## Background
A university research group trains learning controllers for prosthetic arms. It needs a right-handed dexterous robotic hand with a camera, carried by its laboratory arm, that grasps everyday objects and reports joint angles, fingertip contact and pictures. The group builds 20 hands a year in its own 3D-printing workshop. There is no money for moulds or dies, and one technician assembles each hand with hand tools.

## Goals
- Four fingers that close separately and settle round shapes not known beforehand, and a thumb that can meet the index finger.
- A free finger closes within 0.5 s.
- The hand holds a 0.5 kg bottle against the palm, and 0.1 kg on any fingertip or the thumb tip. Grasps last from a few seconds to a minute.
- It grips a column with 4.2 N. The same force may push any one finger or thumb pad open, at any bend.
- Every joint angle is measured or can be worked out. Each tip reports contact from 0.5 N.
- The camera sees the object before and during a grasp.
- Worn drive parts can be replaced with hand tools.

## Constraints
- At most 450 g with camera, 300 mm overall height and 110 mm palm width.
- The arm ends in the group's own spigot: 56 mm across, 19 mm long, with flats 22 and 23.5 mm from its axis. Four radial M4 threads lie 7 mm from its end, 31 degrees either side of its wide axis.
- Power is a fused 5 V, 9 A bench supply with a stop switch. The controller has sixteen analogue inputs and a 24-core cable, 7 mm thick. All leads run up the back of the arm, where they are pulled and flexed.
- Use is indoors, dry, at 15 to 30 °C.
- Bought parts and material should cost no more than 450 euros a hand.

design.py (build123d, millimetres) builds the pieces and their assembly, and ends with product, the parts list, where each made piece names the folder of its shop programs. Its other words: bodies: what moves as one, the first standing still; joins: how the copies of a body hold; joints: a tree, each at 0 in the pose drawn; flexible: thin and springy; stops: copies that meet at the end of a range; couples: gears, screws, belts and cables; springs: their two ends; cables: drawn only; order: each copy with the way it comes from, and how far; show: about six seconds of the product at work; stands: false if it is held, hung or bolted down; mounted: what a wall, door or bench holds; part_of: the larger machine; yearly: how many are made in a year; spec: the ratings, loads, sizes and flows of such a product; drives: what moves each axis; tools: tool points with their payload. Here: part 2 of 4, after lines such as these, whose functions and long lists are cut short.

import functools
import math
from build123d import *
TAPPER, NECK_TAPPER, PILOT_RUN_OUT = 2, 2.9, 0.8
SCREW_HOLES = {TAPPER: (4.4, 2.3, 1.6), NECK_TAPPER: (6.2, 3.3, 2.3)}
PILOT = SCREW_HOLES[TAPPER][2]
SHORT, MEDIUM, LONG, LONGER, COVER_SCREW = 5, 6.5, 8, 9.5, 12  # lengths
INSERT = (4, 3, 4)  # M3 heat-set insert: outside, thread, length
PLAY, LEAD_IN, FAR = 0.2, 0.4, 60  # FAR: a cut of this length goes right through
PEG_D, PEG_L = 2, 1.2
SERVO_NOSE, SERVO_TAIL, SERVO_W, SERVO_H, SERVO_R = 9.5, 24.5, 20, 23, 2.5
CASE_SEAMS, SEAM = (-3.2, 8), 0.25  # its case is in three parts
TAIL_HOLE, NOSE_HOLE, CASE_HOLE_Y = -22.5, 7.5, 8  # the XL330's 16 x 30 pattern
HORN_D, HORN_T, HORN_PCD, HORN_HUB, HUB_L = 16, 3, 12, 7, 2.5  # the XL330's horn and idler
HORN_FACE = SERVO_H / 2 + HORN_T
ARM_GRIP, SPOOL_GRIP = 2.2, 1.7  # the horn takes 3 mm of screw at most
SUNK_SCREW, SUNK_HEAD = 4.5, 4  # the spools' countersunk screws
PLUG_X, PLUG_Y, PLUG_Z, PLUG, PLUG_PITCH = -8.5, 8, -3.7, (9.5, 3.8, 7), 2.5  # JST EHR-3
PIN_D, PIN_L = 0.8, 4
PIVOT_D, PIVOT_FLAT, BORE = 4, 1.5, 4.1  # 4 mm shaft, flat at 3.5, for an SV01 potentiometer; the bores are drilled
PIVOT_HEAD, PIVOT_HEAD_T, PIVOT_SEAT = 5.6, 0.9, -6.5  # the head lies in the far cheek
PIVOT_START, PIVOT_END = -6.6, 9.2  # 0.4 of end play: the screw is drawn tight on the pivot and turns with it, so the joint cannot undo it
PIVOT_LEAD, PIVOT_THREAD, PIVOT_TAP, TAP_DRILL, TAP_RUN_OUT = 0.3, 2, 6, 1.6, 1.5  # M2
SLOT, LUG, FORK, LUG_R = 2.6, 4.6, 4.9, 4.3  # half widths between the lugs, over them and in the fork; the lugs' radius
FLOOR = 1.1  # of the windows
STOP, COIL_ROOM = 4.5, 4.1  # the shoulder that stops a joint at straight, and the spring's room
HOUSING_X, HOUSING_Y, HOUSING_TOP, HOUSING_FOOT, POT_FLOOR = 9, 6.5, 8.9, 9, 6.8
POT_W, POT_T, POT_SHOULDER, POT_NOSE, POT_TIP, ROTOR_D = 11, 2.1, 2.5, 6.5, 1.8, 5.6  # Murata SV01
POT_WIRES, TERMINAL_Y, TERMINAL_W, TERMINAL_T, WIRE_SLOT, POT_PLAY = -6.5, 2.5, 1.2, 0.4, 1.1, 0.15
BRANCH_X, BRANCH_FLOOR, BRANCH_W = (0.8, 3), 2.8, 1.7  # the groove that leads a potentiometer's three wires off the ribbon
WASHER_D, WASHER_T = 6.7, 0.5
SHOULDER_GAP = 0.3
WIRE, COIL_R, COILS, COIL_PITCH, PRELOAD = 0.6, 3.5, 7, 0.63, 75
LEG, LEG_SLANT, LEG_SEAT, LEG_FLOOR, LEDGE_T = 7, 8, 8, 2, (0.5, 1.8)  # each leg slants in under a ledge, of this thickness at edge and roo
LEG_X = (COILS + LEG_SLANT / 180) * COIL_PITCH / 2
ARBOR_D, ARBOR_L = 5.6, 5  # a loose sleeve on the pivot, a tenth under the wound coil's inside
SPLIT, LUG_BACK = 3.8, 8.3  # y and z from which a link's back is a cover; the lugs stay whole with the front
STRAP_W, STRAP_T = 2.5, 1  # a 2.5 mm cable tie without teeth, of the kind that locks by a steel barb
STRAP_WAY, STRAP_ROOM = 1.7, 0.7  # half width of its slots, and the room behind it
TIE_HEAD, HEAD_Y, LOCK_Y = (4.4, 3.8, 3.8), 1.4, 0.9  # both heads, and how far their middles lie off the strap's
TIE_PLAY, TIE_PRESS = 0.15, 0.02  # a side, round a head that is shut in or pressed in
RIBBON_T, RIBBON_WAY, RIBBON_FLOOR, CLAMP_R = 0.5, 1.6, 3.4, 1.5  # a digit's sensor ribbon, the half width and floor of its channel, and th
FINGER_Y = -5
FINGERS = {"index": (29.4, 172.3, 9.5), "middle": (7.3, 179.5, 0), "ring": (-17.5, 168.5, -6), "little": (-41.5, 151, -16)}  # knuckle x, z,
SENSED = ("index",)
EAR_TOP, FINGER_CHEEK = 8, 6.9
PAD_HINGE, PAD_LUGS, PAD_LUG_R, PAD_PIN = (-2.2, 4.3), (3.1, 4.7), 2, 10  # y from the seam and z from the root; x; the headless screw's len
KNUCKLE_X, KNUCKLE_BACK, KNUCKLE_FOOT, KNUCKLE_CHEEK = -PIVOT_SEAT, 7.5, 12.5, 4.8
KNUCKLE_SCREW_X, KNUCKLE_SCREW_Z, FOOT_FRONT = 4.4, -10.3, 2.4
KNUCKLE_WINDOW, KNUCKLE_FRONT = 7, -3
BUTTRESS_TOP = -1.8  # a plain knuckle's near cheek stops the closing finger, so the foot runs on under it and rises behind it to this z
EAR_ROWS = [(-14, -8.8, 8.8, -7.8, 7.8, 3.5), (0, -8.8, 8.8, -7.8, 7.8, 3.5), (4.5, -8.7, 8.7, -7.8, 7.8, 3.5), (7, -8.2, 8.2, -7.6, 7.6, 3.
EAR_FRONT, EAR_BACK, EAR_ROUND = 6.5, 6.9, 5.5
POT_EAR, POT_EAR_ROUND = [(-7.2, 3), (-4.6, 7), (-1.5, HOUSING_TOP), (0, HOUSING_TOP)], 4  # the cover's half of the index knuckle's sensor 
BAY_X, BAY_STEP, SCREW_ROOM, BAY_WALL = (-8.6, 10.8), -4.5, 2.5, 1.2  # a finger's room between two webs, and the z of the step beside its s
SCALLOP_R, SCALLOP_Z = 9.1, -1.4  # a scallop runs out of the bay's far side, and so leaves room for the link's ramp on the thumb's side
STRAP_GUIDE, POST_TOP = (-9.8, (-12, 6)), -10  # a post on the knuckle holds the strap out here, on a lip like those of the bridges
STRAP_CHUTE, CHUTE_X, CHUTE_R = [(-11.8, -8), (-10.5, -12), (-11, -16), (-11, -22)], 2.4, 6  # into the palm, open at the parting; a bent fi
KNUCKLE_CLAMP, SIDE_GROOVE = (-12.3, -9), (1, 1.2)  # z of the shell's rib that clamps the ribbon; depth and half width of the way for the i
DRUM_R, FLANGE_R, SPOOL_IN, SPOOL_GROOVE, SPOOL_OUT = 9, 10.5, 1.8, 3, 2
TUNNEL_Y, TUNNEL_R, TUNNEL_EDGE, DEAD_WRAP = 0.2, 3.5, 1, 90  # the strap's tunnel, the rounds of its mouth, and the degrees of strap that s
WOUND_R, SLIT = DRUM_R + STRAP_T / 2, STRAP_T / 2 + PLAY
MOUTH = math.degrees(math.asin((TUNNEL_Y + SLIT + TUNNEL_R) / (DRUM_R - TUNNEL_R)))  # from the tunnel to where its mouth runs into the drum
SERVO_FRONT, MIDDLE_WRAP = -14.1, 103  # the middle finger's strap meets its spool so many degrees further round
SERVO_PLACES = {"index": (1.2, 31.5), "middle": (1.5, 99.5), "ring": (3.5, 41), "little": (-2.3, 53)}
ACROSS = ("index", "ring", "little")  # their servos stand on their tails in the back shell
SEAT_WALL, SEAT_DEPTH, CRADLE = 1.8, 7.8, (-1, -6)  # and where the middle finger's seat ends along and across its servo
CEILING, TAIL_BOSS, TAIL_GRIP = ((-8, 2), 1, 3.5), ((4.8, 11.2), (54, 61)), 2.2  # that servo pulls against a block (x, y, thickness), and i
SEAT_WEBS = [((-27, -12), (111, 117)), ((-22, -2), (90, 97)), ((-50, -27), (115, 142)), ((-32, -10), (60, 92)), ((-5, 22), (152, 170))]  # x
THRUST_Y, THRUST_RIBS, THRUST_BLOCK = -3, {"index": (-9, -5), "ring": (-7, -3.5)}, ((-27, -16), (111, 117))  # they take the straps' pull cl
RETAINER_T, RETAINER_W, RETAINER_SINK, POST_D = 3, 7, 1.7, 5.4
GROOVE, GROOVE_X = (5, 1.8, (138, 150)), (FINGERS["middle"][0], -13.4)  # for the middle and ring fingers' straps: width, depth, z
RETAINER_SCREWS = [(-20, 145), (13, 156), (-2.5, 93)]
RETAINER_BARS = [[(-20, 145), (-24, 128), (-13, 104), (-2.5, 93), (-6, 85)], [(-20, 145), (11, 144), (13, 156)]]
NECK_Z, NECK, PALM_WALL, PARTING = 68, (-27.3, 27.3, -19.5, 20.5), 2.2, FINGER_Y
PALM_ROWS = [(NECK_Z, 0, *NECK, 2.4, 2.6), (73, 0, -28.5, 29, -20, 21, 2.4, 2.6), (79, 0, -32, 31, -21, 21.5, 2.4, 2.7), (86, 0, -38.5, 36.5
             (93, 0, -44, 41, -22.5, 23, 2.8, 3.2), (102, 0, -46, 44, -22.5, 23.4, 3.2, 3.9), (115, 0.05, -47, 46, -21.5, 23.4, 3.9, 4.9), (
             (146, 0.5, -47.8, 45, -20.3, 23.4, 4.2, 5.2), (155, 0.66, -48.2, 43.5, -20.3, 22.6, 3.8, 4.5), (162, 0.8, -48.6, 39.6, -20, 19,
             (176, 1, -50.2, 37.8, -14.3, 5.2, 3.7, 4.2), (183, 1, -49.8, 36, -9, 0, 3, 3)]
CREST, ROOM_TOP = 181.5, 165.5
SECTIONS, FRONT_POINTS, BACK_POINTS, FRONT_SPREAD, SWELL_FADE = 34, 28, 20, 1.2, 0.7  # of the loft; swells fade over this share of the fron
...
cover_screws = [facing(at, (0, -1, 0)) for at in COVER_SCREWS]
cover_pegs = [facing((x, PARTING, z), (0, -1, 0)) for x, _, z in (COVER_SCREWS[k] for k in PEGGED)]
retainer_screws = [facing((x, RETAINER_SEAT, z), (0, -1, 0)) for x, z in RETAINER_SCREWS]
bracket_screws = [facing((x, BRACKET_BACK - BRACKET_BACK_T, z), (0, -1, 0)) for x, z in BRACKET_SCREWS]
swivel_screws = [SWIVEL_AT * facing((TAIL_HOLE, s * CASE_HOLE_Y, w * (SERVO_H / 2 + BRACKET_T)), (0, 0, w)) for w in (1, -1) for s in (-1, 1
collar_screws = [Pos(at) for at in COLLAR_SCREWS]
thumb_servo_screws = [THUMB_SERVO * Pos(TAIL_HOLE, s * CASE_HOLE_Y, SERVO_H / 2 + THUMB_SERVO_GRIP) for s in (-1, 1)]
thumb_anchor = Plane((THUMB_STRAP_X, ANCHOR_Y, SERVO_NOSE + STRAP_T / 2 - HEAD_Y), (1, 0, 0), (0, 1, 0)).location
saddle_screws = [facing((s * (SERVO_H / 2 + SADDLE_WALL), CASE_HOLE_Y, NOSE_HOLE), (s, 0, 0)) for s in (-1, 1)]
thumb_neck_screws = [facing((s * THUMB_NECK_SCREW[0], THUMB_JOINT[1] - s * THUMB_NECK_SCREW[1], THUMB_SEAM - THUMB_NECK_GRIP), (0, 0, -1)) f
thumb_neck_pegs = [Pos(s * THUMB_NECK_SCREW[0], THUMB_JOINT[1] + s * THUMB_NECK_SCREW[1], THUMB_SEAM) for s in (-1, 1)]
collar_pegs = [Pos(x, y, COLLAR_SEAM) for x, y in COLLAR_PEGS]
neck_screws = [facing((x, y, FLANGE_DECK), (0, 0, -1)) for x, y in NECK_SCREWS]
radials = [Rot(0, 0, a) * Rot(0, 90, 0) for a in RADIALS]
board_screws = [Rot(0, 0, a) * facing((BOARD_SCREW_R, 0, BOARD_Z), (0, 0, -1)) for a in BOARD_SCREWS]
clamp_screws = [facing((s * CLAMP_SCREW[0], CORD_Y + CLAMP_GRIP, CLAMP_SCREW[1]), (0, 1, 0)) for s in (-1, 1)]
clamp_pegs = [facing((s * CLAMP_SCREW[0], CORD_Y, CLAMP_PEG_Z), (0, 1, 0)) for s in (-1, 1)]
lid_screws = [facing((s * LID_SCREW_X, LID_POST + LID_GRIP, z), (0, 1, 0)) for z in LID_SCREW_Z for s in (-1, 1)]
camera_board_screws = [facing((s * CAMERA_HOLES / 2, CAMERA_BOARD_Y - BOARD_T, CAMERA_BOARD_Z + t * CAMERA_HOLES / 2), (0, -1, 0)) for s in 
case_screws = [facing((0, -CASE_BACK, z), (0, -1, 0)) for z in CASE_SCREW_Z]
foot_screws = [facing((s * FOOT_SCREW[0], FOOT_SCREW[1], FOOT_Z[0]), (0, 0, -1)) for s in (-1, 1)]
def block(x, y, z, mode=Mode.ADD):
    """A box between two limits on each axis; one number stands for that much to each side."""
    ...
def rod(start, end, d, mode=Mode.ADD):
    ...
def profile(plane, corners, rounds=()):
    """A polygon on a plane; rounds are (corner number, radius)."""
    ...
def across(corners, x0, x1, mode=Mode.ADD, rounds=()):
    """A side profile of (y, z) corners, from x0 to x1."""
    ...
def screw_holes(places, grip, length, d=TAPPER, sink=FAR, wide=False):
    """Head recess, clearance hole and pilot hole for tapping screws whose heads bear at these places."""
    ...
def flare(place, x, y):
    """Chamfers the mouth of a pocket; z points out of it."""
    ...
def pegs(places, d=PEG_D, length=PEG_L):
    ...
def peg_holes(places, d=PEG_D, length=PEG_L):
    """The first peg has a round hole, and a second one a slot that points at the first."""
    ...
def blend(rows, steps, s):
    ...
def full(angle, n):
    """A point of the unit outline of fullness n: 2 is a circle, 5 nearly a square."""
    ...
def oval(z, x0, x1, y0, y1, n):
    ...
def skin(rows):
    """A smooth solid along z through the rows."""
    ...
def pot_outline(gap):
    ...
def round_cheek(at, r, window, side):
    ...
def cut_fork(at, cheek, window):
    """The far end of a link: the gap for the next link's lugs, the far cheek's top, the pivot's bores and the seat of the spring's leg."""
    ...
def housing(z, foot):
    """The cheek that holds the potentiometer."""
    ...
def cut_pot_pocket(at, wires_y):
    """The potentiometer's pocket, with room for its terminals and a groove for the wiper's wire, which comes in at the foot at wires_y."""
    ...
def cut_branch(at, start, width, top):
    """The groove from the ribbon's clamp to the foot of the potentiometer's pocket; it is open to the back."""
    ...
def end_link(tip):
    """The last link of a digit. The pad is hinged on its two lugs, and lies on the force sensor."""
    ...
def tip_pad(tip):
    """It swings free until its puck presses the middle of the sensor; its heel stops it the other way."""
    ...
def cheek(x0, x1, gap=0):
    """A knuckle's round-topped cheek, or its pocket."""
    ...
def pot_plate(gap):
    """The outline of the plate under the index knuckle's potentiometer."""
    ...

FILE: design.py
def knuckle(sensed):
    """The fork that carries a finger, with the post that guides its strap."""
    with BuildPart() as part:
        block((-KNUCKLE_X, KNUCKLE_X if sensed else HOUSING_X), (FOOT_FRONT, KNUCKLE_BACK), (-KNUCKLE_FOOT, -KNUCKLE_WINDOW))
        chamfer(part.faces().sort_by(Axis.Y)[-1].edges().sort_by(Axis.Z)[:3], LEAD_IN)
        block(FORK, (FLOOR, KNUCKLE_BACK), (-KNUCKLE_WINDOW, -STOP))
        block(CHUTE_X - PLAY, (KNUCKLE_FRONT, FOOT_FRONT), (-KNUCKLE_FOOT, -KNUCKLE_WINDOW))
        cheek(-KNUCKLE_X, -FORK)
        if sensed:
            with BuildPart():
                housing(0, POT_WIRES - WIRE_SLOT)
                block((FORK, HOUSING_X), (0, KNUCKLE_BACK), (POT_WIRES - WIRE_SLOT, HOUSING_TOP))
                block(FAR, (-FAR, PLAY), FAR, CUT)
            across(pot_plate(0), FORK, POT_FLOOR)
            cut_pot_pocket((0, 0, 0), 0)
            block((POT_FLOOR - SIDE_GROOVE[0], FAR), SIDE_GROOVE[1], (-FAR, POT_WIRES + WIRE_SLOT), CUT)
        else:
            cheek(FORK, HOUSING_X)
            across([(KNUCKLE_CHEEK, -KNUCKLE_WINDOW), (KNUCKLE_BACK, -KNUCKLE_WINDOW), (KNUCKLE_BACK, -STOP), (KNUCKLE_CHEEK, BUTTRESS_TOP)], FORK, HOUSING_X)
        cut_fork((0, 0, 0), EAR_TOP, KNUCKLE_WINDOW)
        y, (z, r) = STRAP_GUIDE
        with BuildSketch(Plane.YZ) as post:
            with Locations((y + STRAP_T / 2 + r, z)):
                Circle(r)
            with Locations((KNUCKLE_FRONT, POST_TOP)):
                Rectangle(FAR, KNUCKLE_FOOT + POST_TOP, align=Align.MAX, mode=KEEP)
        extrude(post.sketch, CHUTE_X - PLAY, both=True)
        block(RIBBON_WAY, (RIBBON_FLOOR, FAR), (-FAR, 0), CUT)
        screw_holes(knuckle_screws, KNUCKLE_BACK - FOOT_FRONT, 0, sink=0)
    return part.part


def make_sensor_knuckle():
    return knuckle(True)


def make_plain_knuckle():
    return knuckle(False)


def make_pivot():
    """Along z; its flat is toward +y, and runs through the head, which clocks it as it is pressed in."""
    with BuildPart() as part:
        rod((0, 0, PIVOT_START - PIVOT_HEAD_T), (0, 0, PIVOT_START), PIVOT_HEAD)
        rod((0, 0, PIVOT_START), (0, 0, PIVOT_END), PIVOT_D)
        chamfer(part.faces().sort_by(Axis.Z)[-1].edges(), PIVOT_LEAD)
        block(FAR, (PIVOT_FLAT, FAR), FAR, CUT)
        rod((0, 0, PIVOT_END), (0, 0, PIVOT_END - PIVOT_TAP), PIVOT_THREAD, CUT)
        rod((0, 0, PIVOT_END), (0, 0, PIVOT_END - PIVOT_TAP - TAP_RUN_OUT), TAP_DRILL, CUT)
    return part.part


def make_arbor():
    """Along z. It turns freely on the pivot, and keeps the spring's coil round it."""
    with BuildPart() as part:
        Cylinder(ARBOR_D / 2, ARBOR_L)
        Cylinder(BORE / 2, ARBOR_L, mode=CUT)
        chamfer(part.faces().sort_by(Axis.Z)[-1].inner_wires()[0].edges(), PIVOT_LEAD)
    return part.part


def make_spring():
    """The torsion spring of a joint, as it sits with the joint straight."""
    root, tip = Vector(leg_end(-1, 0)), Vector(leg_end(-1))
    with BuildPart() as part:
        with BuildLine() as path:
            coil = Edge.make_helix(COIL_PITCH, 2 * LEG_X, COIL_R).moved(Plane((-LEG_X, 0, 0), (0, root.Y, root.Z), (1, 0, 0)).location)
            add(coil)
            Line(tip, coil @ 0)
            Line(coil @ 1, leg_end(1))
        with BuildSketch(Plane(tip, z_dir=root - tip)):
            Circle(WIRE / 2)
        sweep(path=path.wire(), is_frenet=False)
    return part.part


def make_spool():
    """The strap goes round the drum, in at the mouth and through the lock in the middle; it is pulled tight and trimmed flush.
    What it stretches later is taken up by moving the servo's zero."""
    low, high = SPOOL_IN, SPOOL_IN + SPOOL_GROOVE
    sunk, clear = SUNK_HEAD / 2 + SPOOL_IN - SPOOL_GRIP, SCREW_HOLES[TAPPER][1] / 2
    with BuildPart() as part:
        Cylinder(FLANGE_R, low, align=UP)
        with BuildSketch(Plane.XY.offset(low)) as drum:
            Circle(DRUM_R)
            with Locations((0, -TUNNEL_Y)):
                Rectangle(FAR, 2 * SLIT, mode=CUT)
            for side, r in ((-1, TUNNEL_R), (1, TUNNEL_EDGE)):
                fillet(drum.vertices().sort_by_distance((DRUM_R, side * SLIT - TUNNEL_Y, 0))[0], r)
        extrude(amount=SPOOL_GROOVE)
        with BuildSketch(Plane.XZ):
            Polygon((0, high), (DRUM_R, high), (FLANGE_R, high + SPOOL_OUT - 0.8), (FLANGE_R, high + SPOOL_OUT), (0, high + SPOOL_OUT), align=None)
        revolve(axis=Axis.Z)
        with Locations((0, LOCK_Y - TUNNEL_Y)):
            block(TIE_HEAD[2] / 2 + TIE_PLAY, TIE_HEAD[1] / 2 + TIE_PLAY, (0, (low + high + TIE_HEAD[0]) / 2 + 0.1), CUT)
        with Locations(*horn_holes(low, -MOUTH)):
            Cylinder(sunk, FAR, align=UP, mode=CUT)
            Cone(clear, sunk, sunk - clear, align=DOWN, mode=CUT)
            Cylinder(clear, low, align=DOWN, mode=CUT)
    return part.part


def make_little_spool():
    with BuildPart() as part:
        add(make_spool())
        mirror(about=Plane.XZ, mode=Mode.REPLACE)
    return part.part


# ---------------------------------------------------------------- Palm

def arch(x):
    return blend(ARCH, [b[0] - a[0] for a, b in zip(ARCH, ARCH[1:])], x - ARCH[0][0])[1]


def swell(x, z, at_x, at_z, long, wide, slope, height):
    along, over, _ = Vector(x - at_x, z - at_z).rotate(Axis.Z, -slope)
    return height * math.exp(-(along / long) ** 2 - (over / wide) ** 2)


def palm_section(swells, z, share, x0, x1, y0, y1, n_front, n_back):
    """A section of the palm; it rises with its share of the arch of the knuckles, and the swells push its front out."""
    mid, half = min(0, (y0 + y1) / 2 + 1), (x1 - x0) / 2
    front, back = [], []
    for k in range(FRONT_POINTS + 1):
        angle = math.pi * k / FRONT_POINTS
        u, v = full(math.atan2(FRONT_SPREAD * math.sin(angle), -math.cos(angle)), n_front)
        x, y = x0 + half * (1 + u), mid - v * (mid - y0)
        out = Vector(math.copysign(abs(u) ** (n_front - 1), u) / half, -abs(v) ** (n_front - 1) / (mid - y0)).normalized()
        high = z + share * arch(x)
        front.append(Vector(x, y, high) + out * sum(swell(x, high, *s) for s in swells) * math.sin(math.pi / 2 * min(1, v / SWELL_FADE)) ** 2)
    for k in range(BACK_POINTS + 1):
        u, v = full(math.pi * k / BACK_POINTS, n_back)
        x = x0 + half * (1 + u)
        back.append(Vector(x, mid + v * (y1 - mid), z + share * arch(x)))
    return Wire([Edge.make_spline(p, [(0, p[1].Y - p[0].Y, 0), (0, p[-1].Y - p[-2].Y, 0)], parameters=list(range(len(p))), scale=False) for p in (back, front)])


def palm_body(rows, swells, top, share):
    """A solid through the rows, cut off along the arch at the height top."""
    rows = [*rows, (rows[-1][0] + 14, 0, *rows[-1][2:])]
    steps = [b[0] - a[0] for a, b in zip(rows, rows[1:])]
    with BuildPart() as part:
        add(Solid.make_loft([palm_section(swells, *blend(rows, steps, sum(steps) * k / SECTIONS)) for k in range(SECTIONS + 1)]))
        with BuildSketch(Plane.XZ):
            with BuildLine():
                crest = Spline(*((x, top + share * drop) for x, drop in ARCH))
                Polyline(crest @ 1, (FAR, 250), (-FAR, 250), crest @ 0)
            make_face()
        extrude(amount=FAR, both=True, mode=CUT)
    return part.part


@functools.cache
def palm_skin():
    return palm_body(PALM_ROWS, [*SWELLS, MOUND], CREST, 1)


@functools.cache
def palm_room():
    rows = []
    for k, (z, share, x0, x1, y0, y1, *n) in enumerate(PALM_ROWS[:-2]):
        low, high = PALM_ROWS[max(k - 1, 0)], PALM_ROWS[k + 1]
        walls = [PALM_WALL * math.hypot(1, (high[i] - low[i]) / (high[0] - low[0])) for i in range(2, 6)]
        rows.append((z - (k == 0), share, x0 + walls[0], x1 - walls[1], y0 + walls[2], y1 - walls[3], *n))
    return palm_body(rows, SWELLS, ROOM_TOP, 0.9)


def servo_room(gap, mode):
    block((-SERVO_TAIL - gap, SERVO_NOSE + gap), SERVO_W / 2 + gap, SERVO_H / 2 + gap, mode)


def knuckle_line():
    """The webs between the fingers, and the ears that rise out of them round the knuckles' far cheeks."""
    names = list(FINGERS)[::-1]
    with BuildPart() as ear:
        add(skin(EAR_ROWS))
        split(bisect_by=Plane.YZ, keep=Keep.BOTTOM)
    with BuildPart() as part:
        for k, rows in enumerate(WEBS):
            add(Solid.make_loft([finger_at(name) * ALONG_AXIS * oval(x, *row) for name, x, row in zip(names[k:], WEB_ENDS, rows)]))
        with Locations(*map(finger_at, FINGERS)):
            add(ear.part)
    return part.part


def finger_bay(name):
    """What a finger needs of the shells: room to swing, its knuckle's pocket, and the way for strap and wires, with a rib that clamps the ribbon."""
    sensed, (far, near), fork = name in SENSED, BAY_X, FORK + PLAY
    cheek_x, cheek_y, sill = KNUCKLE_X + SHOULDER_GAP, KNUCKLE_CHEEK + PLAY, PLAY - KNUCKLE_WINDOW
    with BuildPart() as bay:
        rod((far + SCALLOP_R, 0, SCALLOP_Z), (far + SCALLOP_R, -FAR, SCALLOP_Z), 2 * SCALLOP_R)
        block((-FAR, -fork), (-EAR_FRONT, 0), FAR, CUT)
        over_ear = [(-FAR, SCALLOP_Z), (-EAR_FRONT, SCALLOP_Z), (-EAR_FRONT, EAR_TOP), (EAR_BACK, EAR_TOP), (EAR_BACK, -STOP), (FAR, -STOP), (FAR, FAR), (-FAR, FAR)]
        across(over_ear, far, 0, rounds=[(2, EAR_ROUND), (3, EAR_ROUND)])
        if sensed:
            block((fork, FAR), (-HOUSING_TOP, 0), FAR, CUT)
            across(pot_plate(PLAY), 0, FAR)
            block((0, FAR), (-WIRE_SLOT, 0), (0, POT_NOSE + TERMINAL_W))
            block((0, FAR), (0, KNUCKLE_BACK), (POT_WIRES - WIRE_SLOT - PLAY, FAR))
            block((0, POT_FLOOR + PLAY), SIDE_GROOVE[1], (-KNUCKLE_FOOT - 2 * SEAT_WALL, 0))
        else:
            block((0, near), (-FAR, 0), (BAY_STEP, FAR))
            block((0, near), (-cheek_y, KNUCKLE_BACK), (-KNUCKLE_WINDOW - PLAY, FAR))
            block((0, HOUSING_X + SHOULDER_GAP), (0, KNUCKLE_BACK), (-KNUCKLE_FOOT - PLAY, 0))
            rod((0, 0, 0), (PIVOT_END + SCREW_ROOM, 0, 0), WASHER_D + 4 * PLAY)
        block((-fork, FAR if sensed else near), (0, FAR), (-STOP, FAR))
        block(fork, FAR, (-STOP, FAR))
        cheek(-cheek_x, 0, PLAY)
        rod((0, 0, 0), (PIVOT_START - PIVOT_HEAD_T - SHOULDER_GAP, 0, 0), PIVOT_HEAD + 2 * PLAY)
        block(cheek_x, (-cheek_y, KNUCKLE_BACK), (-KNUCKLE_FOOT - PLAY, sill))
        block(fork, (-cheek_y, KNUCKLE_BACK), (sill, 0))
        across([(KNUCKLE_BACK, STRAP_CHUTE[0][1]), *STRAP_CHUTE, (KNUCKLE_BACK, STRAP_CHUTE[-1][1])], -CHUTE_X, CHUTE_X, rounds=[(2, CHUTE_R)])
        low, high = KNUCKLE_CLAMP
        across([(SPLIT, low), (KNUCKLE_BACK, low), (KNUCKLE_BACK, high), (SPLIT, high)], PLAY - RIBBON_WAY, RIBBON_WAY - PLAY, CUT, [(3, CLAMP_R)])
    return finger_at(name) * bay.part


def opening(edge, y0, y1):
    with BuildSketch(Plane.XZ.offset(-y0)) as sketch:
        with BuildLine():
            Spline(*edge)
            Polyline(edge[-1], (FAR, OPENING_FOOT), (FAR, OPENING_TOP), edge[0])
        make_face()
    extrude(sketch.sketch, y1 - y0, dir=(0, 1, 0), mode=CUT)
    (land, start, depth), sill = OPENING_LAND, section(palm_skin(), Plane.XY.offset(OPENING_FOOT), mode=Mode.PRIVATE)
    with BuildSketch(Plane.XY.offset(OPENING_FOOT)) as rim:
        with Locations((start, 0)):
            Rectangle(FAR, 2 * FAR, align=(Align.MIN, Align.CENTER))
        add(Pos(-land, 0, -OPENING_FOOT) * sill, mode=CUT)
    extrude(rim.sketch, depth, both=True, mode=CUT)


def palm_half(side, ribs=None):
    """The wall on one side of the parting, with the ribs and bosses that stand in its room."""
    with BuildPart() as room:
        add(palm_room())
        if ribs:
            add(ribs, mode=CUT)
        with Locations(*map(finger_at, FINGERS)):
            block((BAY_X[0] - SEAT_WALL, BAY_X[1] + BAY_WALL), FAR, (-KNUCKLE_FOOT - SEAT_WALL, 0), CUT)
        for k, (x, _, z) in enumerate(COVER_SCREWS):
            d = PEG_BOSS_D if k in PEGGED else BOSS_D
            rod((x, -FAR, z), (x, FAR, z), d, CUT)
            block((x, math.copysign(FAR, x)), FAR, (z - d / 2, z + d / 2), CUT)
    with BuildPart() as half:
        add([palm_skin(), knuckle_line()])
        if side < 0:
            with BuildPart(mode=Mode.PRIVATE) as ear:
                across([(POT_EAR[0][0], -KNUCKLE_FOOT), *POT_EAR, (0, -KNUCKLE_FOOT)], 0, HOUSING_X, rounds=[(k, POT_EAR_ROUND) for k in (1, 2, 3)])
            add(finger_at("index") * ear.part)
        block(FAR, (PARTING, side * FAR), (0, 4 * FAR), KEEP)
        add([room.part, *map(finger_bay, FINGERS)], mode=CUT)
    return half.part

def make_front_cover():
    with BuildPart() as part:
        add(palm_half(-1))
        opening(FRONT_OPENING, -FAR, 0)
        screw_holes(cover_screws, COVER_SCREW, 0, wide=True)
        with Locations(*(Pos(at) * Rot(0, 45 - heading, 0) for at, heading in zip(COVER_SCREWS[1:], RECESS_TIPS))):
            block((0, SCREW_HOLES[TAPPER][0] / 2), (-FAR, 0), (0, SCREW_HOLES[TAPPER][0] / 2), CUT)
        peg_holes(cover_pegs, COVER_PEG_D)
    return part.part


def make_back_shell():
    """The seats of servos, knuckles and bracket, and the parting, lie whole layers of 0.3 apart."""
    with BuildPart() as ribs:
        for name in ACROSS:
            with Locations(servo_at(name)):
                block((-FAR, SEAT_DEPTH - SERVO_TAIL), SERVO_W / 2 + PLAY + SEAT_WALL, SERVO_H / 2 + PLAY + SEAT_WALL)
        with Locations(servo_at("middle")):
            block((CRADLE[0], SERVO_NOSE + PLAY + SEAT_WALL), (-FAR, CRADLE[1]), SERVO_H / 2 + PLAY + SEAT_WALL)
        nose = servo_at("middle").position.Z + SERVO_NOSE
        block(CEILING[0], (CEILING[1], FAR), (nose, nose + CEILING[2]))
        for x, z in RETAINER_SCREWS:
            rod((x, SERVO_FRONT, z), (x, FAR, z), POST_D)
        for x, z in BRACKET_SCREWS:
            rod((x, BRACKET_BACK, z), (x, FAR, z), BOSS_D)
        block(BRACKET_RIB, (BRACKET_BACK, FAR), (BRACKET_SCREWS[2][1], BRACKET_SCREWS[1][1]))
        for x, z in SEAT_WEBS:
            block(x, (SERVO_FRONT + SERVO_NOSE + SERVO_TAIL - SEAT_DEPTH, FAR), z)
        for name, x in THRUST_RIBS.items():
            with Locations(finger_at(name)):
                block(x, (THRUST_Y - FINGER_Y, FAR), (-SERVO_PLACES[name][1], -KNUCKLE_FOOT))
        block(THRUST_BLOCK[0], (THRUST_Y, FAR), THRUST_BLOCK[1])
        for x, y in NECK_SCREWS:
            rod((x, y, 0), (x, y, NECK_Z + NECK_BOSS_H), NECK_BOSS_D)
            block((x - NECK_BOSS_D / 2, x + NECK_BOSS_D / 2), (y, FAR), (0, NECK_Z + NECK_BOSS_H))
            if x > 0:
                block((x, FAR), (y - NECK_BOSS_D / 2, FAR), (0, NECK_Z + NECK_BOSS_H))
    with BuildPart() as pockets:
        for name in ACROSS:
            with BuildSketch(Plane(servo_at(name))), Locations((SERVO_NOSE, 0)):
                RectangleRounded(SERVO_NOSE + SERVO_TAIL, SERVO_W + 2 * PLAY, SERVO_R - PLAY, align=(Align.MAX, Align.CENTER))
            extrude(amount=SERVO_H / 2 + PLAY, both=True)
        with Locations(servo_at("middle")):
            block((-SERVO_TAIL, SERVO_NOSE), SERVO_W / 2, SERVO_H / 2 + PLAY)
            Cylinder(HORN_D / 2 + 3 * PLAY, HORN_FACE + 1, align=UP)
        with Locations(spool_at("middle") * Pos(0, 0, -3 * PLAY)):
            Cylinder(FLANGE_R + 3 * PLAY, SPOOL_IN + SPOOL_GROOVE + SPOOL_OUT + 6 * PLAY, align=UP)
    with BuildPart() as part:
        add(palm_half(1, ribs.part))
        add(pockets.part, mode=CUT)
        for name in ACROSS:
            for mouth in (SEAT_DEPTH - SERVO_TAIL, SERVO_FRONT + SERVO_NOSE - THRUST_Y):
                flare(servo_at(name) * Plane.YZ.offset(mouth).location, SERVO_W + 2 * PLAY, SERVO_H + 2 * PLAY)
        opening(BACK_OPENING, PARTING - 1, FAR)
        for x, z in RETAINER_SCREWS:
            rod((x, PARTING, z), (x, SERVO_FRONT, z), POST_D)
        pegs(cover_pegs, COVER_PEG_D)
        screw_holes(cover_screws, 0, COVER_SCREW, sink=0)
        screw_holes(retainer_screws, 0, LONG, sink=0)
        screw_holes(bracket_screws, 0, LONGER, sink=0)
        screw_holes(neck_screws, NECK_Z - FLANGE_DECK, LONGER, NECK_TAPPER, sink=0)
        screw_holes([finger_at(name) * at for name in FINGERS for at in knuckle_screws], 0, LONGER, sink=0)
    return part.part


def make_retainer():
    """Holds the four finger servos in their seats, and lets the middle and ring fingers' straps past them."""
    with BuildPart() as part:
        with BuildSketch(Plane.XZ.offset(-SERVO_FRONT)):
            for bar in RETAINER_BARS:
                for a, b in zip(bar, bar[1:]):
                    SlotCenterPoint(((a[0] + b[0]) / 2, (a[1] + b[1]) / 2), b, RETAINER_W)
        extrude(amount=RETAINER_T)
        x, z = RETAINER_BARS[0][-1]
        rod((x, SERVO_FRONT, z), (x, -SERVO_W / 2, z), RETAINER_W - 1)
        wide, deep, span = GROOVE
        with Locations(*((x, 0, 0) for x in GROOVE_X)):
            block(wide / 2, (SERVO_FRONT - deep, SERVO_FRONT), span, CUT)
        screw_holes(retainer_screws, RETAINER_T, 0)
    return part.part


def rubber(body, corners):
    """A patch of the rubber skin on the palm side of a body, within (x, z) corners."""
    with BuildPart() as part:
        add(Pos(0, -RUBBER_T, 0) * body)
        extrude(profile(Plane.XZ, corners, [(k, RUBBER_R) for k in range(len(corners))]), FAR, dir=(0, -1, 0), mode=KEEP)
        add(body, mode=CUT)
    return part.part


def finger_rubber(rows, x, low, high):
    return rubber(skin(rows), [(-x, low), (x, low), (x, high), (-x, high)])


def make_palm_rubber():
    return rubber(palm_skin(), PALM_RUBBER)


def make_swivel_bracket():
    x, y, z = SWIVEL
    with BuildPart() as part:
        block((x - SERVO_TAIL, BRACKET_END), (y - SERVO_W / 2 - BRACKET_LIP, BRACKET_BACK), (z - SERVO_H / 2 - BRACKET_T, z + SERVO_H / 2 + BRACKET_T))
        fillet(part.faces().sort_by(Axis.Y)[0].edges().filter_by(Axis.X), BRACKET_ROUNDS[0])
        with Locations(SWIVEL_AT):
            block(FAR, (-FAR, SERVO_W / 2 + PLAY), SERVO_H / 2, CUT)
        flare(Plane.YZ.location * Pos(y, z, BRACKET_END), SERVO_W + 2 * PLAY, SERVO_H)
        with BuildSketch(Plane.XZ.offset(-BRACKET_BACK)):
            for (x0, x1), (z0, z1) in BRACKET_LUGS:
                with Locations((x0, z0)):
                    RectangleRounded(x1 - x0, z1 - z0, BRACKET_ROUNDS[1], align=Align.MIN)
        extrude(amount=BRACKET_BACK_T)
        corner = (BRACKET_BACK - BRACKET_BACK_T, z + SERVO_H / 2 + BRACKET_T)
        across([corner, (corner[0], corner[1] + GUSSET), (corner[0] - GUSSET, corner[1])], *GUSSET_X)
        screw_holes(swivel_screws, BRACKET_T, 0, sink=0)
        screw_holes(bracket_screws, BRACKET_BACK_T, 0, sink=0)
    return part.part


# ---------------------------------------------------------------- Thumb

@functools.cache
def cowl():
    """The rounded root of the thumb, in the carrier's frame."""
    with BuildPart() as part:
        add(THUMB_ON_CARRIER * skin(COWL_ROWS))
        block((COWL_BACK, FAR), FAR, (-HORN_FACE - ARM_T, FAR), KEEP)
        rod((0, 0, COWL_CROWN[1]), (0, 0, FAR), 2 * COWL_CROWN[0], CUT)
    return part.part


def make_thumb_carrier():
    with BuildPart() as part:
        add(cowl())
        with Locations(THUMB_ON_CARRIER):
            block(FAR, FAR, (COLLAR_SEAM, FAR), CUT)
        Cylinder(COWL_ROOM, 2 * HORN_FACE, mode=CUT)
        for s, (y0, y1) in ((1, UPPER_ARM), (-1, LOWER_ARM)):
            face = s * HORN_FACE
            with BuildSketch(Plane.XY.offset(face)):
                Circle(CHEEK_R)
                with Locations((0, y0)):
                    Rectangle(COWL_BACK + 1, y1 - y0, align=Align.MIN)
            extrude(amount=s * ARM_T)
            extrude(profile(Plane.XZ, [(2 * LEAD_IN - CHEEK_R, face), (-CHEEK_R, face), (-CHEEK_R, face + s * LEAD_IN)]), FAR, both=True, mode=CUT)
        screw_holes(arm_screws(45), ARM_GRIP, 0, sink=ARM_T)
        screw_holes([THUMB_ON_CARRIER * at for at in collar_screws], 0, COVER_SCREW, sink=0)
        with Locations(CHANNEL):
            Cylinder(CHANNEL_D / 2, CHANNEL_L, align=UP, mode=CUT)
        block((CHEEK_R, CHANNEL_MOUTH[0]), (LOWER_ARM[1], FAR), (-FAR, CHANNEL_MOUTH[2]), CUT)
        block((CHEEK_R, CHANNEL_MOUTH[0]), (CHANNEL_MOUTH[1], FAR), (-HORN_FACE, CHANNEL_MOUTH[2]), CUT)
        with Locations(THUMB_ON_CARRIER):
            block(COWL_SLIT, (SLIT_FLOOR, FAR), (-FAR, 0), CUT)
        pegs([THUMB_ON_CARRIER * at for at in collar_pegs], 2 * PEG_D)
    return part.part


def make_thumb_collar():
    with BuildPart() as part:
        add(THUMB_ON_CARRIER.inverse() * cowl())
        block(FAR, FAR, (COLLAR_SEAM, FAR), KEEP)
        screw_holes(collar_screws, COVER_SCREW, 0, sink=COVER_SCREW, wide=True)
        with Locations(THUMB_SERVO):
            block((-SERVO_TAIL, 0), SERVO_W / 2 + PLAY, (-SERVO_H / 2 - PLAY, SERVO_H / 2), CUT)
        flare(Pos(0, 0, COWL_ROWS[-1][0]), SERVO_H, SERVO_W + 2 * PLAY)
        across([(SERVO_W / 2 - 1, -FAR), (COWL_WAY_Y, -FAR), (COWL_WAY_Y, COWL_WAY_Z), (FAR, COWL_WAY_Z), (FAR, 0), (SERVO_W / 2 - 1, 0)], *COWL_WAY_X, CUT)
        peg_holes(collar_pegs, 2 * PEG_D)
        block(COWL_SLIT, (SERVO_W / 2, FAR), FAR, CUT)
        screw_holes(thumb_servo_screws, THUMB_SERVO_GRIP, 0)
        with Locations(thumb_servo_screws[0]):  # this recess is open to the hollow under it
            block((-FAR, 0), SCREW_HOLES[TAPPER][0] / 2, (0, FAR), CUT)
    return part.part


def make_strap_saddle():
    """Straddles the back corner of the base servo's nose, and is screwed to the case there. The tie's own head sits in it."""
    (y0, y1), (z0, z1), wide = SADDLE_Y, SADDLE_Z, SERVO_H / 2 + SADDLE_WALL
    ear, roof = CASE_HOLE_Y - SADDLE_R, SERVO_NOSE + STRAP_T + PLAY
    with BuildPart() as part:
        across([(ear, z0), (y1, z0), (y1, z1), (y0, z1), (y0, SERVO_NOSE), (ear, SERVO_NOSE)], -wide, wide, rounds=[(0, SADDLE_R), (2, SADDLE_R)])
        with Locations(thumb_anchor):
            block(TIE_HEAD[0] / 2 + SADDLE_WALL, TIE_HEAD[1] / 2 + SADDLE_WALL, (-SADDLE_WALL, TIE_HEAD[2]))
            block(TIE_HEAD[0] / 2 - TIE_PRESS, TIE_HEAD[1] / 2 - TIE_PRESS, (0, FAR), CUT)
        flare(thumb_anchor * Pos(0, 0, TIE_HEAD[2]), *TIE_HEAD[:2])
        across([(-FAR, 0), (SERVO_W / 2, 0), (SERVO_W / 2, SERVO_NOSE), (-FAR, SERVO_NOSE)], -SERVO_H / 2, SERVO_H / 2, CUT, [(2, SERVO_R - PLAY)])
        y, r = SADDLE_LIP
        way = [(y1, SERVO_NOSE - PLAY), (y1, roof), (y - r, roof), (y - r, FAR), (-FAR, FAR), (-FAR, SERVO_NOSE - PLAY)]
        across(way, THUMB_STRAP_X - STRAP_WAY, THUMB_STRAP_X + STRAP_WAY, CUT, [(2, r)])
        for s in (-1, 1):
            extrude(profile(Plane.XZ, [(s * SERVO_H / 2, z0 + 2 * LEAD_IN), (s * SERVO_H / 2, z0), (s * (SERVO_H / 2 + LEAD_IN), z0)]), SERVO_W / 2, dir=(0, 1, 0), mode=CUT)
        screw_holes(saddle_screws, SADDLE_WALL, 0, sink=0)
    return part.part


def make_thumb_fork():
    wide, y = HORN_FACE + CHEEK_T, THUMB_JOINT[1]
    with BuildPart() as part:
        add(skin(FORK_ROWS))
        plate = [(-wide, 0), (wide, 0), (PLATE_X, PLATE_Z), (-PLATE_X, PLATE_Z)]
        extrude(profile(Plane.XZ.offset(-PLATE_Y[0]), plate, [(2, PLATE_R), (3, PLATE_R)]), FAR, dir=(0, 1, 0))
        with BuildPart(mode=KEEP) as cheeks:
            across([(-CHEEK_R, -CHEEK_R), (CHEEK_R, -CHEEK_R), *YOKE_SIDE], -wide, wide, rounds=[(0, CHEEK_R - 0.1), (1, CHEEK_R - 0.1)])
            fillet(cheeks.faces().filter_by(Plane.YZ).edges(), CHEEK_ROUND)
        extrude(profile(Plane.XZ, [(-HORN_FACE, -FAR), (HORN_FACE, -FAR), (HORN_FACE, YOKE_IN), (-HORN_FACE, YOKE_IN)], [(2, YOKE_R), (3, YOKE_R)]), FAR, both=True, mode=CUT)
        screw_holes([THUMB_SERVO * at for at in arm_screws(0)], ARM_GRIP, 0)
        for s in (-1, 1):
            extrude(profile(Plane.XZ, [(s * HORN_FACE, 2 * LEAD_IN - CHEEK_R), (s * HORN_FACE, -CHEEK_R), (s * (HORN_FACE + LEAD_IN), -CHEEK_R)]), FAR, both=True, mode=CUT)
        screw_holes(thumb_neck_screws, THUMB_NECK_GRIP, 0, wide=True)
        pegs(thumb_neck_pegs)
        back, front = NECK_STRAP_WAY
        across([*((u, YOKE_IN) for u in YOKE_STRAP_WAY), (back + NECK_LAND, THUMB_SEAM - NECK_LAND), (back + NECK_LAND, THUMB_SEAM), (front, THUMB_SEAM)], *NECK_STRAP_X, CUT)
        across([(YOKE_RIBBON_Y, YOKE_IN - 1), (FAR, YOKE_IN - 1), (FAR, THUMB_SEAM + 1), (y + RIBBON_FLOOR - LEAD_IN, THUMB_SEAM + 1)], *YOKE_RIBBON_X, CUT)
    return part.part


def make_thumb_knuckle():
    _, y, z = THUMB_JOINT
    with BuildPart() as part:
        add(skin(THUMB_KNUCKLE_ROWS))
        cut_fork(THUMB_JOINT, THUMB_CHEEK, THUMB_WINDOW)
        round_cheek(THUMB_JOINT, HOUSING_TOP, THUMB_WINDOW, 1)
        cut_pot_pocket(THUMB_JOINT, (BRANCH_FLOOR + SPLIT) / 2)
        (strap, (lip, r)), sill = THUMB_GUIDE, z - THUMB_WINDOW
        with BuildSketch(Plane.YZ.offset(THUMB_STRAP_X - STRAP_T / 2)) as way:
            Polygon(*((u, THUMB_SEAM) for u in NECK_STRAP_WAY), (WINDOW_STRAP_WAY, sill), (NECK_STRAP_WAY[0], sill), align=None)
            with Locations((strap + STRAP_T / 2 + r, lip)):
                Circle(r, mode=CUT)
        extrude(way.sketch, STRAP_WAY - THUMB_STRAP_X + STRAP_T / 2, dir=(1, 0, 0), mode=CUT)
        block(RIBBON_WAY, (y + RIBBON_FLOOR, FAR), (0, z), CUT)
        cut_branch(THUMB_JOINT, THUMB_CLAMP, THUMB_BRANCH_W, FAR)
        block((0, BRANCH_X[1]), (y + BRANCH_FLOOR, FAR), (z - LEG_SEAT, z + POT_WIRES + THUMB_BRANCH_W / 2), CUT)
        block((POT_FLOOR, FAR), (y, y + POT_W / 2 + POT_PLAY), (z + POT_WIRES, z), CUT)
        screw_holes(thumb_neck_screws, THUMB_NECK_GRIP, LONG, sink=0)
        peg_holes(thumb_neck_pegs)
    return part.part


def make_thumb_tip():
    with BuildPart() as part:
        add(end_link(THUMB_TIP))
        block(FAR, (NAIL_Y, FAR), (NAIL_Z, FAR), CUT)
    return part.part


def make_thumb_pad():
    return tip_pad(THUMB_TIP)


# ---------------------------------------------------------------- Wrist and camera

def spigot_outline(z, grow):
    front, back = SPIGOT_FLATS
    with BuildSketch(Plane.XY.offset(z)) as sketch:
        Circle(SPIGOT_R + grow)
        with Locations((0, (front + back) / 2)):
            Rectangle(2 * FAR, back - front + 2 * grow, mode=KEEP)
    return sketch.sketch


def make_wrist_flange():
    with BuildPart() as part:
        add(Solid.make_loft([oval(*row) for row in FLANGE_ROWS], ruled=True))
        extrude(spigot_outline(SPIGOT_FOOT, 0), SLEEVE_Z[1] - SPIGOT_FOOT)
        chamfer(part.faces().sort_by(Axis.Z)[0].edges(), 2 * LEAD_IN)
        taper_z, inset = POCKET_TAPER
        extrude(spigot_outline(SPIGOT_FOOT, -SPIGOT_WALL), taper_z - SPIGOT_FOOT, mode=CUT)
        loft([spigot_outline(taper_z, -SPIGOT_WALL), spigot_outline(FLANGE_DECK, -inset)], mode=CUT)
        with Locations(*(Rot(0, 0, a) for a in RADIALS)):
            block(*INSERT_BOSS, (SPIGOT_FOOT, FLANGE_DECK))
        for x, y, _ in (at.position for at in board_screws):
            rod((x, y, BOARD_Z + BOARD_T), (x, y, FLANGE_DECK), POST_D)
        with BuildSketch(Plane.XY.offset(taper_z)):
            for (x0, x1), (y0, y1) in DECK_WINDOWS:
                with Locations(((x0 + x1) / 2, (y0 + y1) / 2)):
                    RectangleRounded(x1 - x0, y1 - y0, 2)
        extrude(amount=NECK_Z - taper_z, mode=CUT)
        with Locations(servo_at("middle")):
            servo_room(0.3, CUT)
        case, ((y0, y1), (z0, z1)) = tail_screws[0].position.X + TAIL_GRIP, TAIL_BOSS
        boss = [(SPIGOT_WALL - SPIGOT_R, z0), (case, z0), (case, z1 - 2 * LEAD_IN), (case - LEAD_IN, z1), (SPIGOT_WALL - SPIGOT_R, z1)]
        for s in (-1, 1):
            extrude(profile(Plane.XZ.offset(-s * y0), boss), y1 - y0, dir=(0, s, 0))
        screw_holes(tail_screws, TAIL_GRIP, 0)
        with Locations(*(Pos(0, 0, UPPER_HOLE[0]) * at * Pos(0, 0, SPIGOT_R) for at in radials)):
            Cylinder(INSERT[0] / 2, INSERT[2] + 2, align=DOWN, mode=CUT)
        screw_holes(neck_screws, NECK_Z - FLANGE_DECK, 0, NECK_TAPPER)
        screw_holes(board_screws, BOARD_T, MEDIUM, sink=0)
    return part.part


def dovetail(gap):
    neck, wide, deep = DOVETAIL
    half = [(neck / 2 + gap, -0.1), (neck / 2 + gap, deep / 4), (wide / 2 + gap, 3 * deep / 4), (wide / 2 + gap, deep + gap)]
    return half + [(-x, y) for x, y in half[::-1]]


def cut_lead_window(y):
    """The camera's lead and its plug pass through case, bracket and sleeve."""
    block(LEAD_WINDOW[0], y, LEAD_WINDOW[1], CUT)


def cut_cord_grooves():
    """Saddle and cover each have half of every groove."""
    low = SLEEVE_Z[0]
    for x, d in ((CORD_X, CORD_D), *((x, SUPPLY_D) for x in SUPPLY_X)):
        free, tight = d / 2 + PLAY, PINCH * d / 2
        foot = RIB_LAND / 2 + free - tight
        ribs = [(r, z + u) for z in CLAMP_RIBS for r, u in ((free, -foot), (tight, -RIB_LAND / 2), (tight, RIB_LAND / 2), (free, foot))]
        corners = [(0, low), (free + BELL[0], low), (free, low + BELL[1]), *ribs, (free, CLAMP_TOP + 1), (0, CLAMP_TOP + 1)]
        revolve(profile(Plane((x, CORD_Y, 0), (1, 0, 0), (0, -1, 0)), corners), Axis((x, CORD_Y, 0), (0, 0, 1)), mode=CUT)


def make_wrist_sleeve():
    """Its ribs centre the hand's spigot above and the arm's below, which stops on their ledges; M4 screws go through the lower holes into the arm."""
    low, high = SLEEVE_Z
    with BuildPart() as part:
        rod((0, 0, low), (0, 0, high), SLEEVE_D)
        fillet(part.edges().filter_by(GeomType.CIRCLE).sort_by(Axis.Z)[-1], 1)
        block(FAR, (-FAR, -SLEEVE_FLAT), (low, high), CUT)
        block(HOOD_X, (0, CORD_Y), (low, CLAMP_TOP))
        with BuildPart(mode=CUT):
            rod((0, 0, low), (0, 0, high - SLEEVE_WALL), SLEEVE_D - 2 * SLEEVE_WALL)
            with Locations(*(Rot(0, 0, a) for a in RADIALS)):
                block((0, FAR), RIB_W / 2, (low, high), CUT)
            block(MOUNT_W / 2 + SLEEVE_WALL, (-FAR, 0), (low, high), CUT)
            block(FAR, (-FAR, SLEEVE_WALL - SLEEVE_FLAT), (low, high), CUT)
        ledge, land = SEAT_LEDGE
        clear = ARM_SEAT + land + ledge
        extrude(spigot_outline(low, PLAY), ARM_SEAT - low, mode=CUT)
        extrude(spigot_outline(ARM_SEAT, PLAY - ledge), land, mode=CUT)
        loft([spigot_outline(ARM_SEAT + land, PLAY - ledge), spigot_outline(clear, PLAY)], mode=CUT)
        extrude(spigot_outline(clear, PLAY), high - clear, mode=CUT)
        loft([spigot_outline(high - LEAD_IN, PLAY), spigot_outline(high, PLAY + LEAD_IN)], mode=CUT)
        loft([spigot_outline(low + LEAD_IN, PLAY), spigot_outline(low, PLAY + LEAD_IN)], mode=CUT)
        extrude(profile(Plane((0, -SLEEVE_FLAT, low)), dovetail(PLAY)), MOUNT_TOP - low + 0.5, dir=(0, 0, 1), mode=CUT)
        for z, recess, hole in (UPPER_HOLE, LOWER_HOLE):
            with Locations(*(Pos(0, 0, z) * at * Pos(0, 0, RADIAL_SEAT) for at in radials)):
                Cylinder(recess / 2, FAR, align=UP, mode=CUT)
                Cylinder(hole / 2, RADIAL_SEAT - SPIGOT_R + 1, align=DOWN, mode=CUT)
        cut_lead_window((-FAR, 0))
        block(LEAD_GROOVE[0], (-FAR, LEAD_GROOVE[1]), (low, CAMERA_LEAD_Z), CUT)  # the camera's lead slides up here with its bracket
        block(MOUNT_W / 2 + PLAY, (-FAR, CAMERA_Y + FOOT_L + PLAY), (low, FOOT_Z[1]), CUT)
        with BuildSketch(Plane.XZ), Locations((0, sum(CABLE_WINDOW[1]) / 2)):
            RectangleRounded(2 * CABLE_WINDOW[0], CABLE_WINDOW[1][1] - CABLE_WINDOW[1][0], SLEEVE_WALL)
        extrude(amount=-FAR, mode=CUT)
        screw_holes([CAMERA_AT * at for at in foot_screws], FOOT_T, LONG, sink=0)
        cut_cord_grooves()
        screw_holes(clamp_screws, CLAMP_GRIP, LONGER, NECK_TAPPER, sink=0)
        pegs(clamp_pegs)
    return part.part


def make_cord_cover():
    """It closes the sleeve's window, and its foot clamps the leads."""
    low, shoulder = SLEEVE_Z[0], CLAMP_TOP + PLAY
    with BuildPart() as part:
        for inset, foot, mode in ((0, low, Mode.ADD), (HOOD_WALL, shoulder, CUT)):
            with BuildPart(mode=mode) as hood:
                back, top = HOOD_BACK - inset, HOOD_TOP - inset
                across([(0, foot), (back, foot), (back, top), (0, top)], inset - HOOD_X, HOOD_X - inset, rounds=[(2, HOOD_ROUNDS[0] - inset)])
                fillet(hood.faces().filter_by(Plane.YZ).edges().filter_by(lambda e: e.center().Y > 1 and e.center().Z > foot + 1), HOOD_ROUNDS[1] - inset)
        rod((0, 0, 0), (0, 0, FAR), SLEEVE_D + 2 * PLAY, CUT)
        block(FAR, (0, CORD_Y), (0, shoulder), CUT)
        cut_cord_grooves()
        screw_holes(clamp_screws, CLAMP_GRIP, 0, NECK_TAPPER)
        peg_holes(clamp_pegs)
    return part.part

def make_camera_bracket():
    """Slides up into the sleeve's dovetail, and is screwed into a pocket of its rim."""
    thick, low = -SLEEVE_FLAT - CAMERA_Y - 0.1, FOOT_Z[1]
    with BuildPart() as part:
        block(MOUNT_W / 2, (0, thick), (low, MOUNT_TOP))
        block(MOUNT_W / 2, (0, FOOT_L), FOOT_Z)
        extrude(profile(Plane((0, thick + 0.1, low)), dovetail(0)), MOUNT_TOP - low, dir=(0, 0, 1))
        chamfer(part.faces().sort_by(Axis.Z)[-1].edges(), LEAD_IN)
        cut_lead_window(FAR)
        screw_holes(case_screws, CASE_BACK, LONG, sink=0)
        screw_holes(foot_screws, FOOT_T, 0, sink=0)
    return part.part


def case_outline(y, inset):
    with BuildSketch(Plane.XZ.offset(-y)) as sketch:
        with Locations((0, CASE[2] / 2)):
            RectangleRounded(CASE[0] - 2 * inset, CASE[2] - 2 * inset, CASE_R - inset)
    return sketch.sketch


def make_camera_case():
    wide, deep, high = CASE
    with BuildPart() as part:
        extrude(case_outline(0, 0), deep)
        extrude(case_outline(-CASE_BACK, CASE_WALL), deep, mode=CUT)
        for x, _, z in (at.position for at in lid_screws):
            rod((x, LID_POST, z), (x, -CASE_BACK, z), CASE_BOSS_D)
        for x, _, z in (at.position for at in camera_board_screws):
            rod((x, CAMERA_BOARD_Y, z), (x, -CASE_BACK, z), CAMERA_POST_D)
        for s in (-1, 1):
            block((s * (SENSOR_BOARD[0] / 2 - SENSOR_RAIL), s * (wide - CASE_WALL) / 2), (-CASE_BACK, LID_T - deep + LID_GAP), (SENSOR_Z - SENSOR_RAIL, SENSOR_Z + SENSOR_BOARD[2] + SENSOR_RAIL))
        block(SENSOR_BOARD[0] / 2 + SENSOR_PLAY, (-FAR, LENS_Y + SENSOR_BOARD[1] / 2), (SENSOR_Z - SENSOR_PLAY, SENSOR_Z + SENSOR_BOARD[2] + SENSOR_PLAY), CUT)
        rod((0, LENS_Y, high - 2 * CASE_WALL), (0, LENS_Y, high), LENS_HOLE, CUT)
        block((wide / 2 - 2 * CASE_WALL, FAR), *CARD_SLOT, CUT)
        block(*TOP_NOTCH[:2], (high - TOP_NOTCH[2], high), CUT)
        cut_lead_window((-CASE_BACK, 0))
        screw_holes(lid_screws, LID_GRIP, 0)
        screw_holes(camera_board_screws, BOARD_T, MEDIUM, sink=0)
        screw_holes(case_screws, CASE_BACK, 0, sink=0)
    return part.part


def make_camera_lid():
    deep, high = CASE[1:]
    inside = LID_T - deep
    with BuildPart() as part:
        extrude(case_outline(inside, CASE_WALL + LID_GAP), LID_T)
        chamfer(part.faces().sort_by(Axis.Y)[-1].edges(), LEAD_IN)
        for x, _, z in (at.position for at in lid_screws):
            rod((x, inside, z), (x, LID_POST, z), LID_POST_D)
        block(SENSOR_STOP, (inside, LENS_Y - SENSOR_BOARD[1] / 2), (SENSOR_Z - 1, SENSOR_Z + SENSOR_BOARD[2] + 1))
        block(LID_SLIT[0], (-FAR, 0), (high - CASE_WALL - LID_SLIT[1], high), CUT)
        with BuildSketch(Plane.XZ.offset(-inside)):
            with Locations((0, VENT_CELL_Z)):
                with Locations(*((i * VENT_CELL * math.sqrt(3) / 2, (j + i % 2 / 2) * VENT_CELL) for i in range(-2, 3) for j in range(-3, 2))):
                    RegularPolygon((VENT_CELL - VENT_RIB) / 2, 6, major_radius=False)
            with Locations((0, VENT_Z)):
                RectangleRounded(VENT, VENT, 1, mode=KEEP)
        extrude(amount=LID_T, mode=CUT)
        screw_holes(lid_screws[:2], 0, LONG, sink=0)
        screw_holes(lid_screws[2:], 0, deep, sink=0)
    return part.part


def make_wrist_board():
    with BuildPart() as part:
        with BuildSketch():
            Circle(BOARD_R)
            with Locations((0, sum(BOARD_FLATS) / 2)):
                Rectangle(2 * FAR, BOARD_FLATS[1] - BOARD_FLATS[0], mode=KEEP)
            with Locations(*((x + math.copysign(FAR / 2, x), 0) for x in BOARD_NOTCHES)):
                RectangleRounded(FAR, 2 * NOTCH_Y, 1.5, mode=CUT)
            with Locations(*((at.position.X, at.position.Y) for at in board_screws)):
                Circle(BOARD_HOLE / 2, mode=CUT)
            with Locations(*((x, INLET[1]) for x in SUPPLY_X)):
                Circle(INLET_HOLE / 2, mode=CUT)
        extrude(amount=BOARD_T)
    return part.part


# ---------------------------------------------------------------- Bought parts

def make_servo_case():
    with BuildPart() as part:
        servo_room(0, Mode.ADD)
        fillet(part.edges().filter_by(Axis.Z), SERVO_R)
        for z in CASE_SEAMS:
            with BuildSketch(Plane.XY.offset(z)), Locations(((SERVO_NOSE - SERVO_TAIL) / 2, 0)):
                Rectangle(FAR, FAR)
                RectangleRounded(SERVO_NOSE + SERVO_TAIL - 2 * SEAM, SERVO_W - 2 * SEAM, SERVO_R - SEAM, mode=CUT)
            extrude(amount=SEAM, mode=CUT)
        for s in (-1, 1):
            with Locations(plug_at(s)):
                block(PLUG[0] / 2 + 0.1, (-s * PLUG[1] / 2, s * 5), (-10, 0), CUT)
                with GridLocations(PLUG_PITCH, 0, 3, 1):
                    Cylinder(PIN_D / 2, PIN_L, align=DOWN)
            rod((0, 0, s * SERVO_H / 2), (0, 0, s * (SERVO_H / 2 - HUB_L)), HORN_HUB + 0.1, CUT)
        with Locations(*((x, s * CASE_HOLE_Y) for x in (TAIL_HOLE, NOSE_HOLE) for s in (-1, 1))):
            Cylinder(PILOT / 2, SERVO_H, mode=CUT)
    return part.part


def make_horn():
    """Its face is at z = 0. The idler has the same sizes."""
    with BuildPart() as part:
        Cylinder(HORN_D / 2, HORN_T - 0.1, align=DOWN)
        Cylinder(HORN_HUB / 2, HORN_T + HUB_L, align=DOWN)
        with Locations(*horn_holes()):
            Cylinder(PILOT / 2, HORN_T, align=DOWN, mode=CUT)
    return part.part


def make_servo_plug():
    with BuildPart() as part:
        Box(*PLUG, align=DOWN)
        for s in (-1, 1):
            block(FAR, (s * (PLUG[1] / 2 - 0.3), s * 5), (-1.8, -2.3), CUT)
        with GridLocations(PLUG_PITCH, 0, 3, 1):
            Cylinder(PIN_D / 2 - 0.01, PIN_L + 0.5, align=DOWN, mode=CUT)
    return part.part


def make_board_plug(pins, pitch, nose, shift, _, rows=1):
    """Its back is at z = 0; with a single row, the nose lies off the pins' line, so it fits one way only."""
    wide, thick, long = nose
    with BuildPart() as part:
        with Locations((0, shift)):
            Box(wide + 1, thick + 1, PLUG_HEAD, align=DOWN)
            Box(wide, thick, PLUG_HEAD + long - 0.1, align=DOWN)
        with Locations((0, 0, -PLUG_HEAD)), GridLocations(pitch, pitch, pins, rows):
            Box(pitch / 3, pitch / 3, long, align=DOWN, mode=CUT)
    return part.part


def xt30_body(y0, y1, inset=0, mode=Mode.ADD):
    """Two corners are cut off, so the plug fits one way only."""
    x, z = (size / 2 - inset for size in XT30)
    extrude(profile(Plane.XZ.offset(-y0), [(x, -z), (x, z), (z / 2 - x, z), (-x, z / 2), (-x, -z / 2), (z / 2 - x, -z)]), y1 - y0, dir=(0, 1, 0), mode=mode)


def make_supply_socket():
    """Its mouth is at y = 0; the tails of its pins turn up through the board."""
    back, tail = INLET_Y[0] - INLET_Y[1], INLET[1] - INLET_Y[1]
    with BuildPart() as part:
        xt30_body(back, 0)
        xt30_body(-XT30_NOSE, 0, XT30_WALL, CUT)
        for x in (-INLET_PITCH / 2, INLET_PITCH / 2):
            rod((x, tail - INLET_PIN / 2, 0), (x, -XT30_WALL, 0), INLET_PIN)
            rod((x, tail, 0), (x, tail, XT30[1] / 2 + BOARD_T + LEAD_IN), INLET_HOLE - PLAY)
    return part.part


def make_supply_plug():
    """It grips the socket's pins, and has two solder cups."""
    with BuildPart() as part:
        xt30_body(0, XT30_GRIP)
        xt30_body(PLAY - XT30_NOSE, 0, XT30_WALL + PLAY / 2)
        for x in (-INLET_PITCH / 2, INLET_PITCH / 2):
            rod((x, -XT30_NOSE, 0), (x, 0, 0), INLET_PIN - 0.02, CUT)
            rod((x, XT30_GRIP, 0), (x, XT30_GRIP + SOLDER_CUP[1], 0), SOLDER_CUP[0])
    return part.part


def make_pot_body():
    with BuildPart() as part:
        across(pot_outline(0), POT_FLOOR, POT_FLOOR + POT_T)
        for y, z in ((-TERMINAL_Y, POT_WIRES - TERMINAL_W / 2), (TERMINAL_Y, POT_WIRES - TERMINAL_W / 2), (0, POT_NOSE + 1)):
            block((POT_FLOOR, POT_FLOOR + TERMINAL_T), (y - TERMINAL_W / 2, y + TERMINAL_W / 2), (0, z))
        rod((0, 0, 0), (FAR, 0, 0), ROTOR_D + 0.1, CUT)
    return part.part


def make_pot_rotor():
    with BuildPart() as part:
        with BuildSketch(Plane.YZ.offset(POT_FLOOR + 0.1)):
            Circle(PIVOT_D / 2)
            with Locations((0, PIVOT_FLAT)):
                Rectangle(PIVOT_D, 1, align=(Align.CENTER, Align.MIN), mode=CUT)
        key = extrude(amount=POT_T, mode=Mode.PRIVATE)
        rod((POT_FLOOR + 0.1, 0, 0), (POT_FLOOR + POT_T, 0, 0), ROTOR_D)
        add(key, mode=CUT)
    return part.part


def make_ring(outside, bore, length, align=UP):
    with BuildPart() as part:
        Cylinder(outside / 2, length, align=align)
        Cylinder(bore / 2, length, align=align, mode=CUT)
    return part.part


def make_screw(d, length, head, high, tapping=True):
    """A pan head screw with a cross recess."""
    point = (0.1 * d, 0.8 * d) if tapping else (0.38 * d, 0.12 * d)
    with BuildPart() as part:
        with BuildSketch(Plane.XZ):
            Polygon((0, -length), (point[0], -length), (d / 2, point[1] - length), (d / 2, 0), (head / 2, 0), (head / 2, 0.55 * high), (0.33 * head, high), (0, high), align=None)
        revolve(axis=Axis.Z)
        for x, y in ((0.5 * d, 0.11 * d), (0.11 * d, 0.5 * d)):
            block(x, y, (0.35 * high, high), CUT)
    return part.part


def make_sunk_screw():
    """A countersunk tapping screw with a cross recess; the top of its head is at z = 0."""
    r, head = TAPPER / 2, SUNK_HEAD / 2
    with BuildPart() as part:
        with BuildSketch(Plane.XZ):
            Polygon((0, -SUNK_SCREW), (0.6 * r, -SUNK_SCREW), (r, r / 2 - SUNK_SCREW), (r, r - head), (head, 0), (0, 0), align=None)
        revolve(axis=Axis.Z)
        for x, y in ((r, 0.22 * r), (0.22 * r, r)):
            block(x, y, (-0.7 * r, 0), CUT)
    return part.part


def make_set_screw():
    with BuildPart() as part:
        Cylinder(TAPPER / 2, PAD_PIN, align=DOWN)
        chamfer(part.faces().sort_by(Axis.Z)[0].edges(), 0.25)
        with BuildSketch():
            RegularPolygon(0.45, 6, major_radius=False)
        extrude(amount=-1.7, mode=CUT)
    return part.part
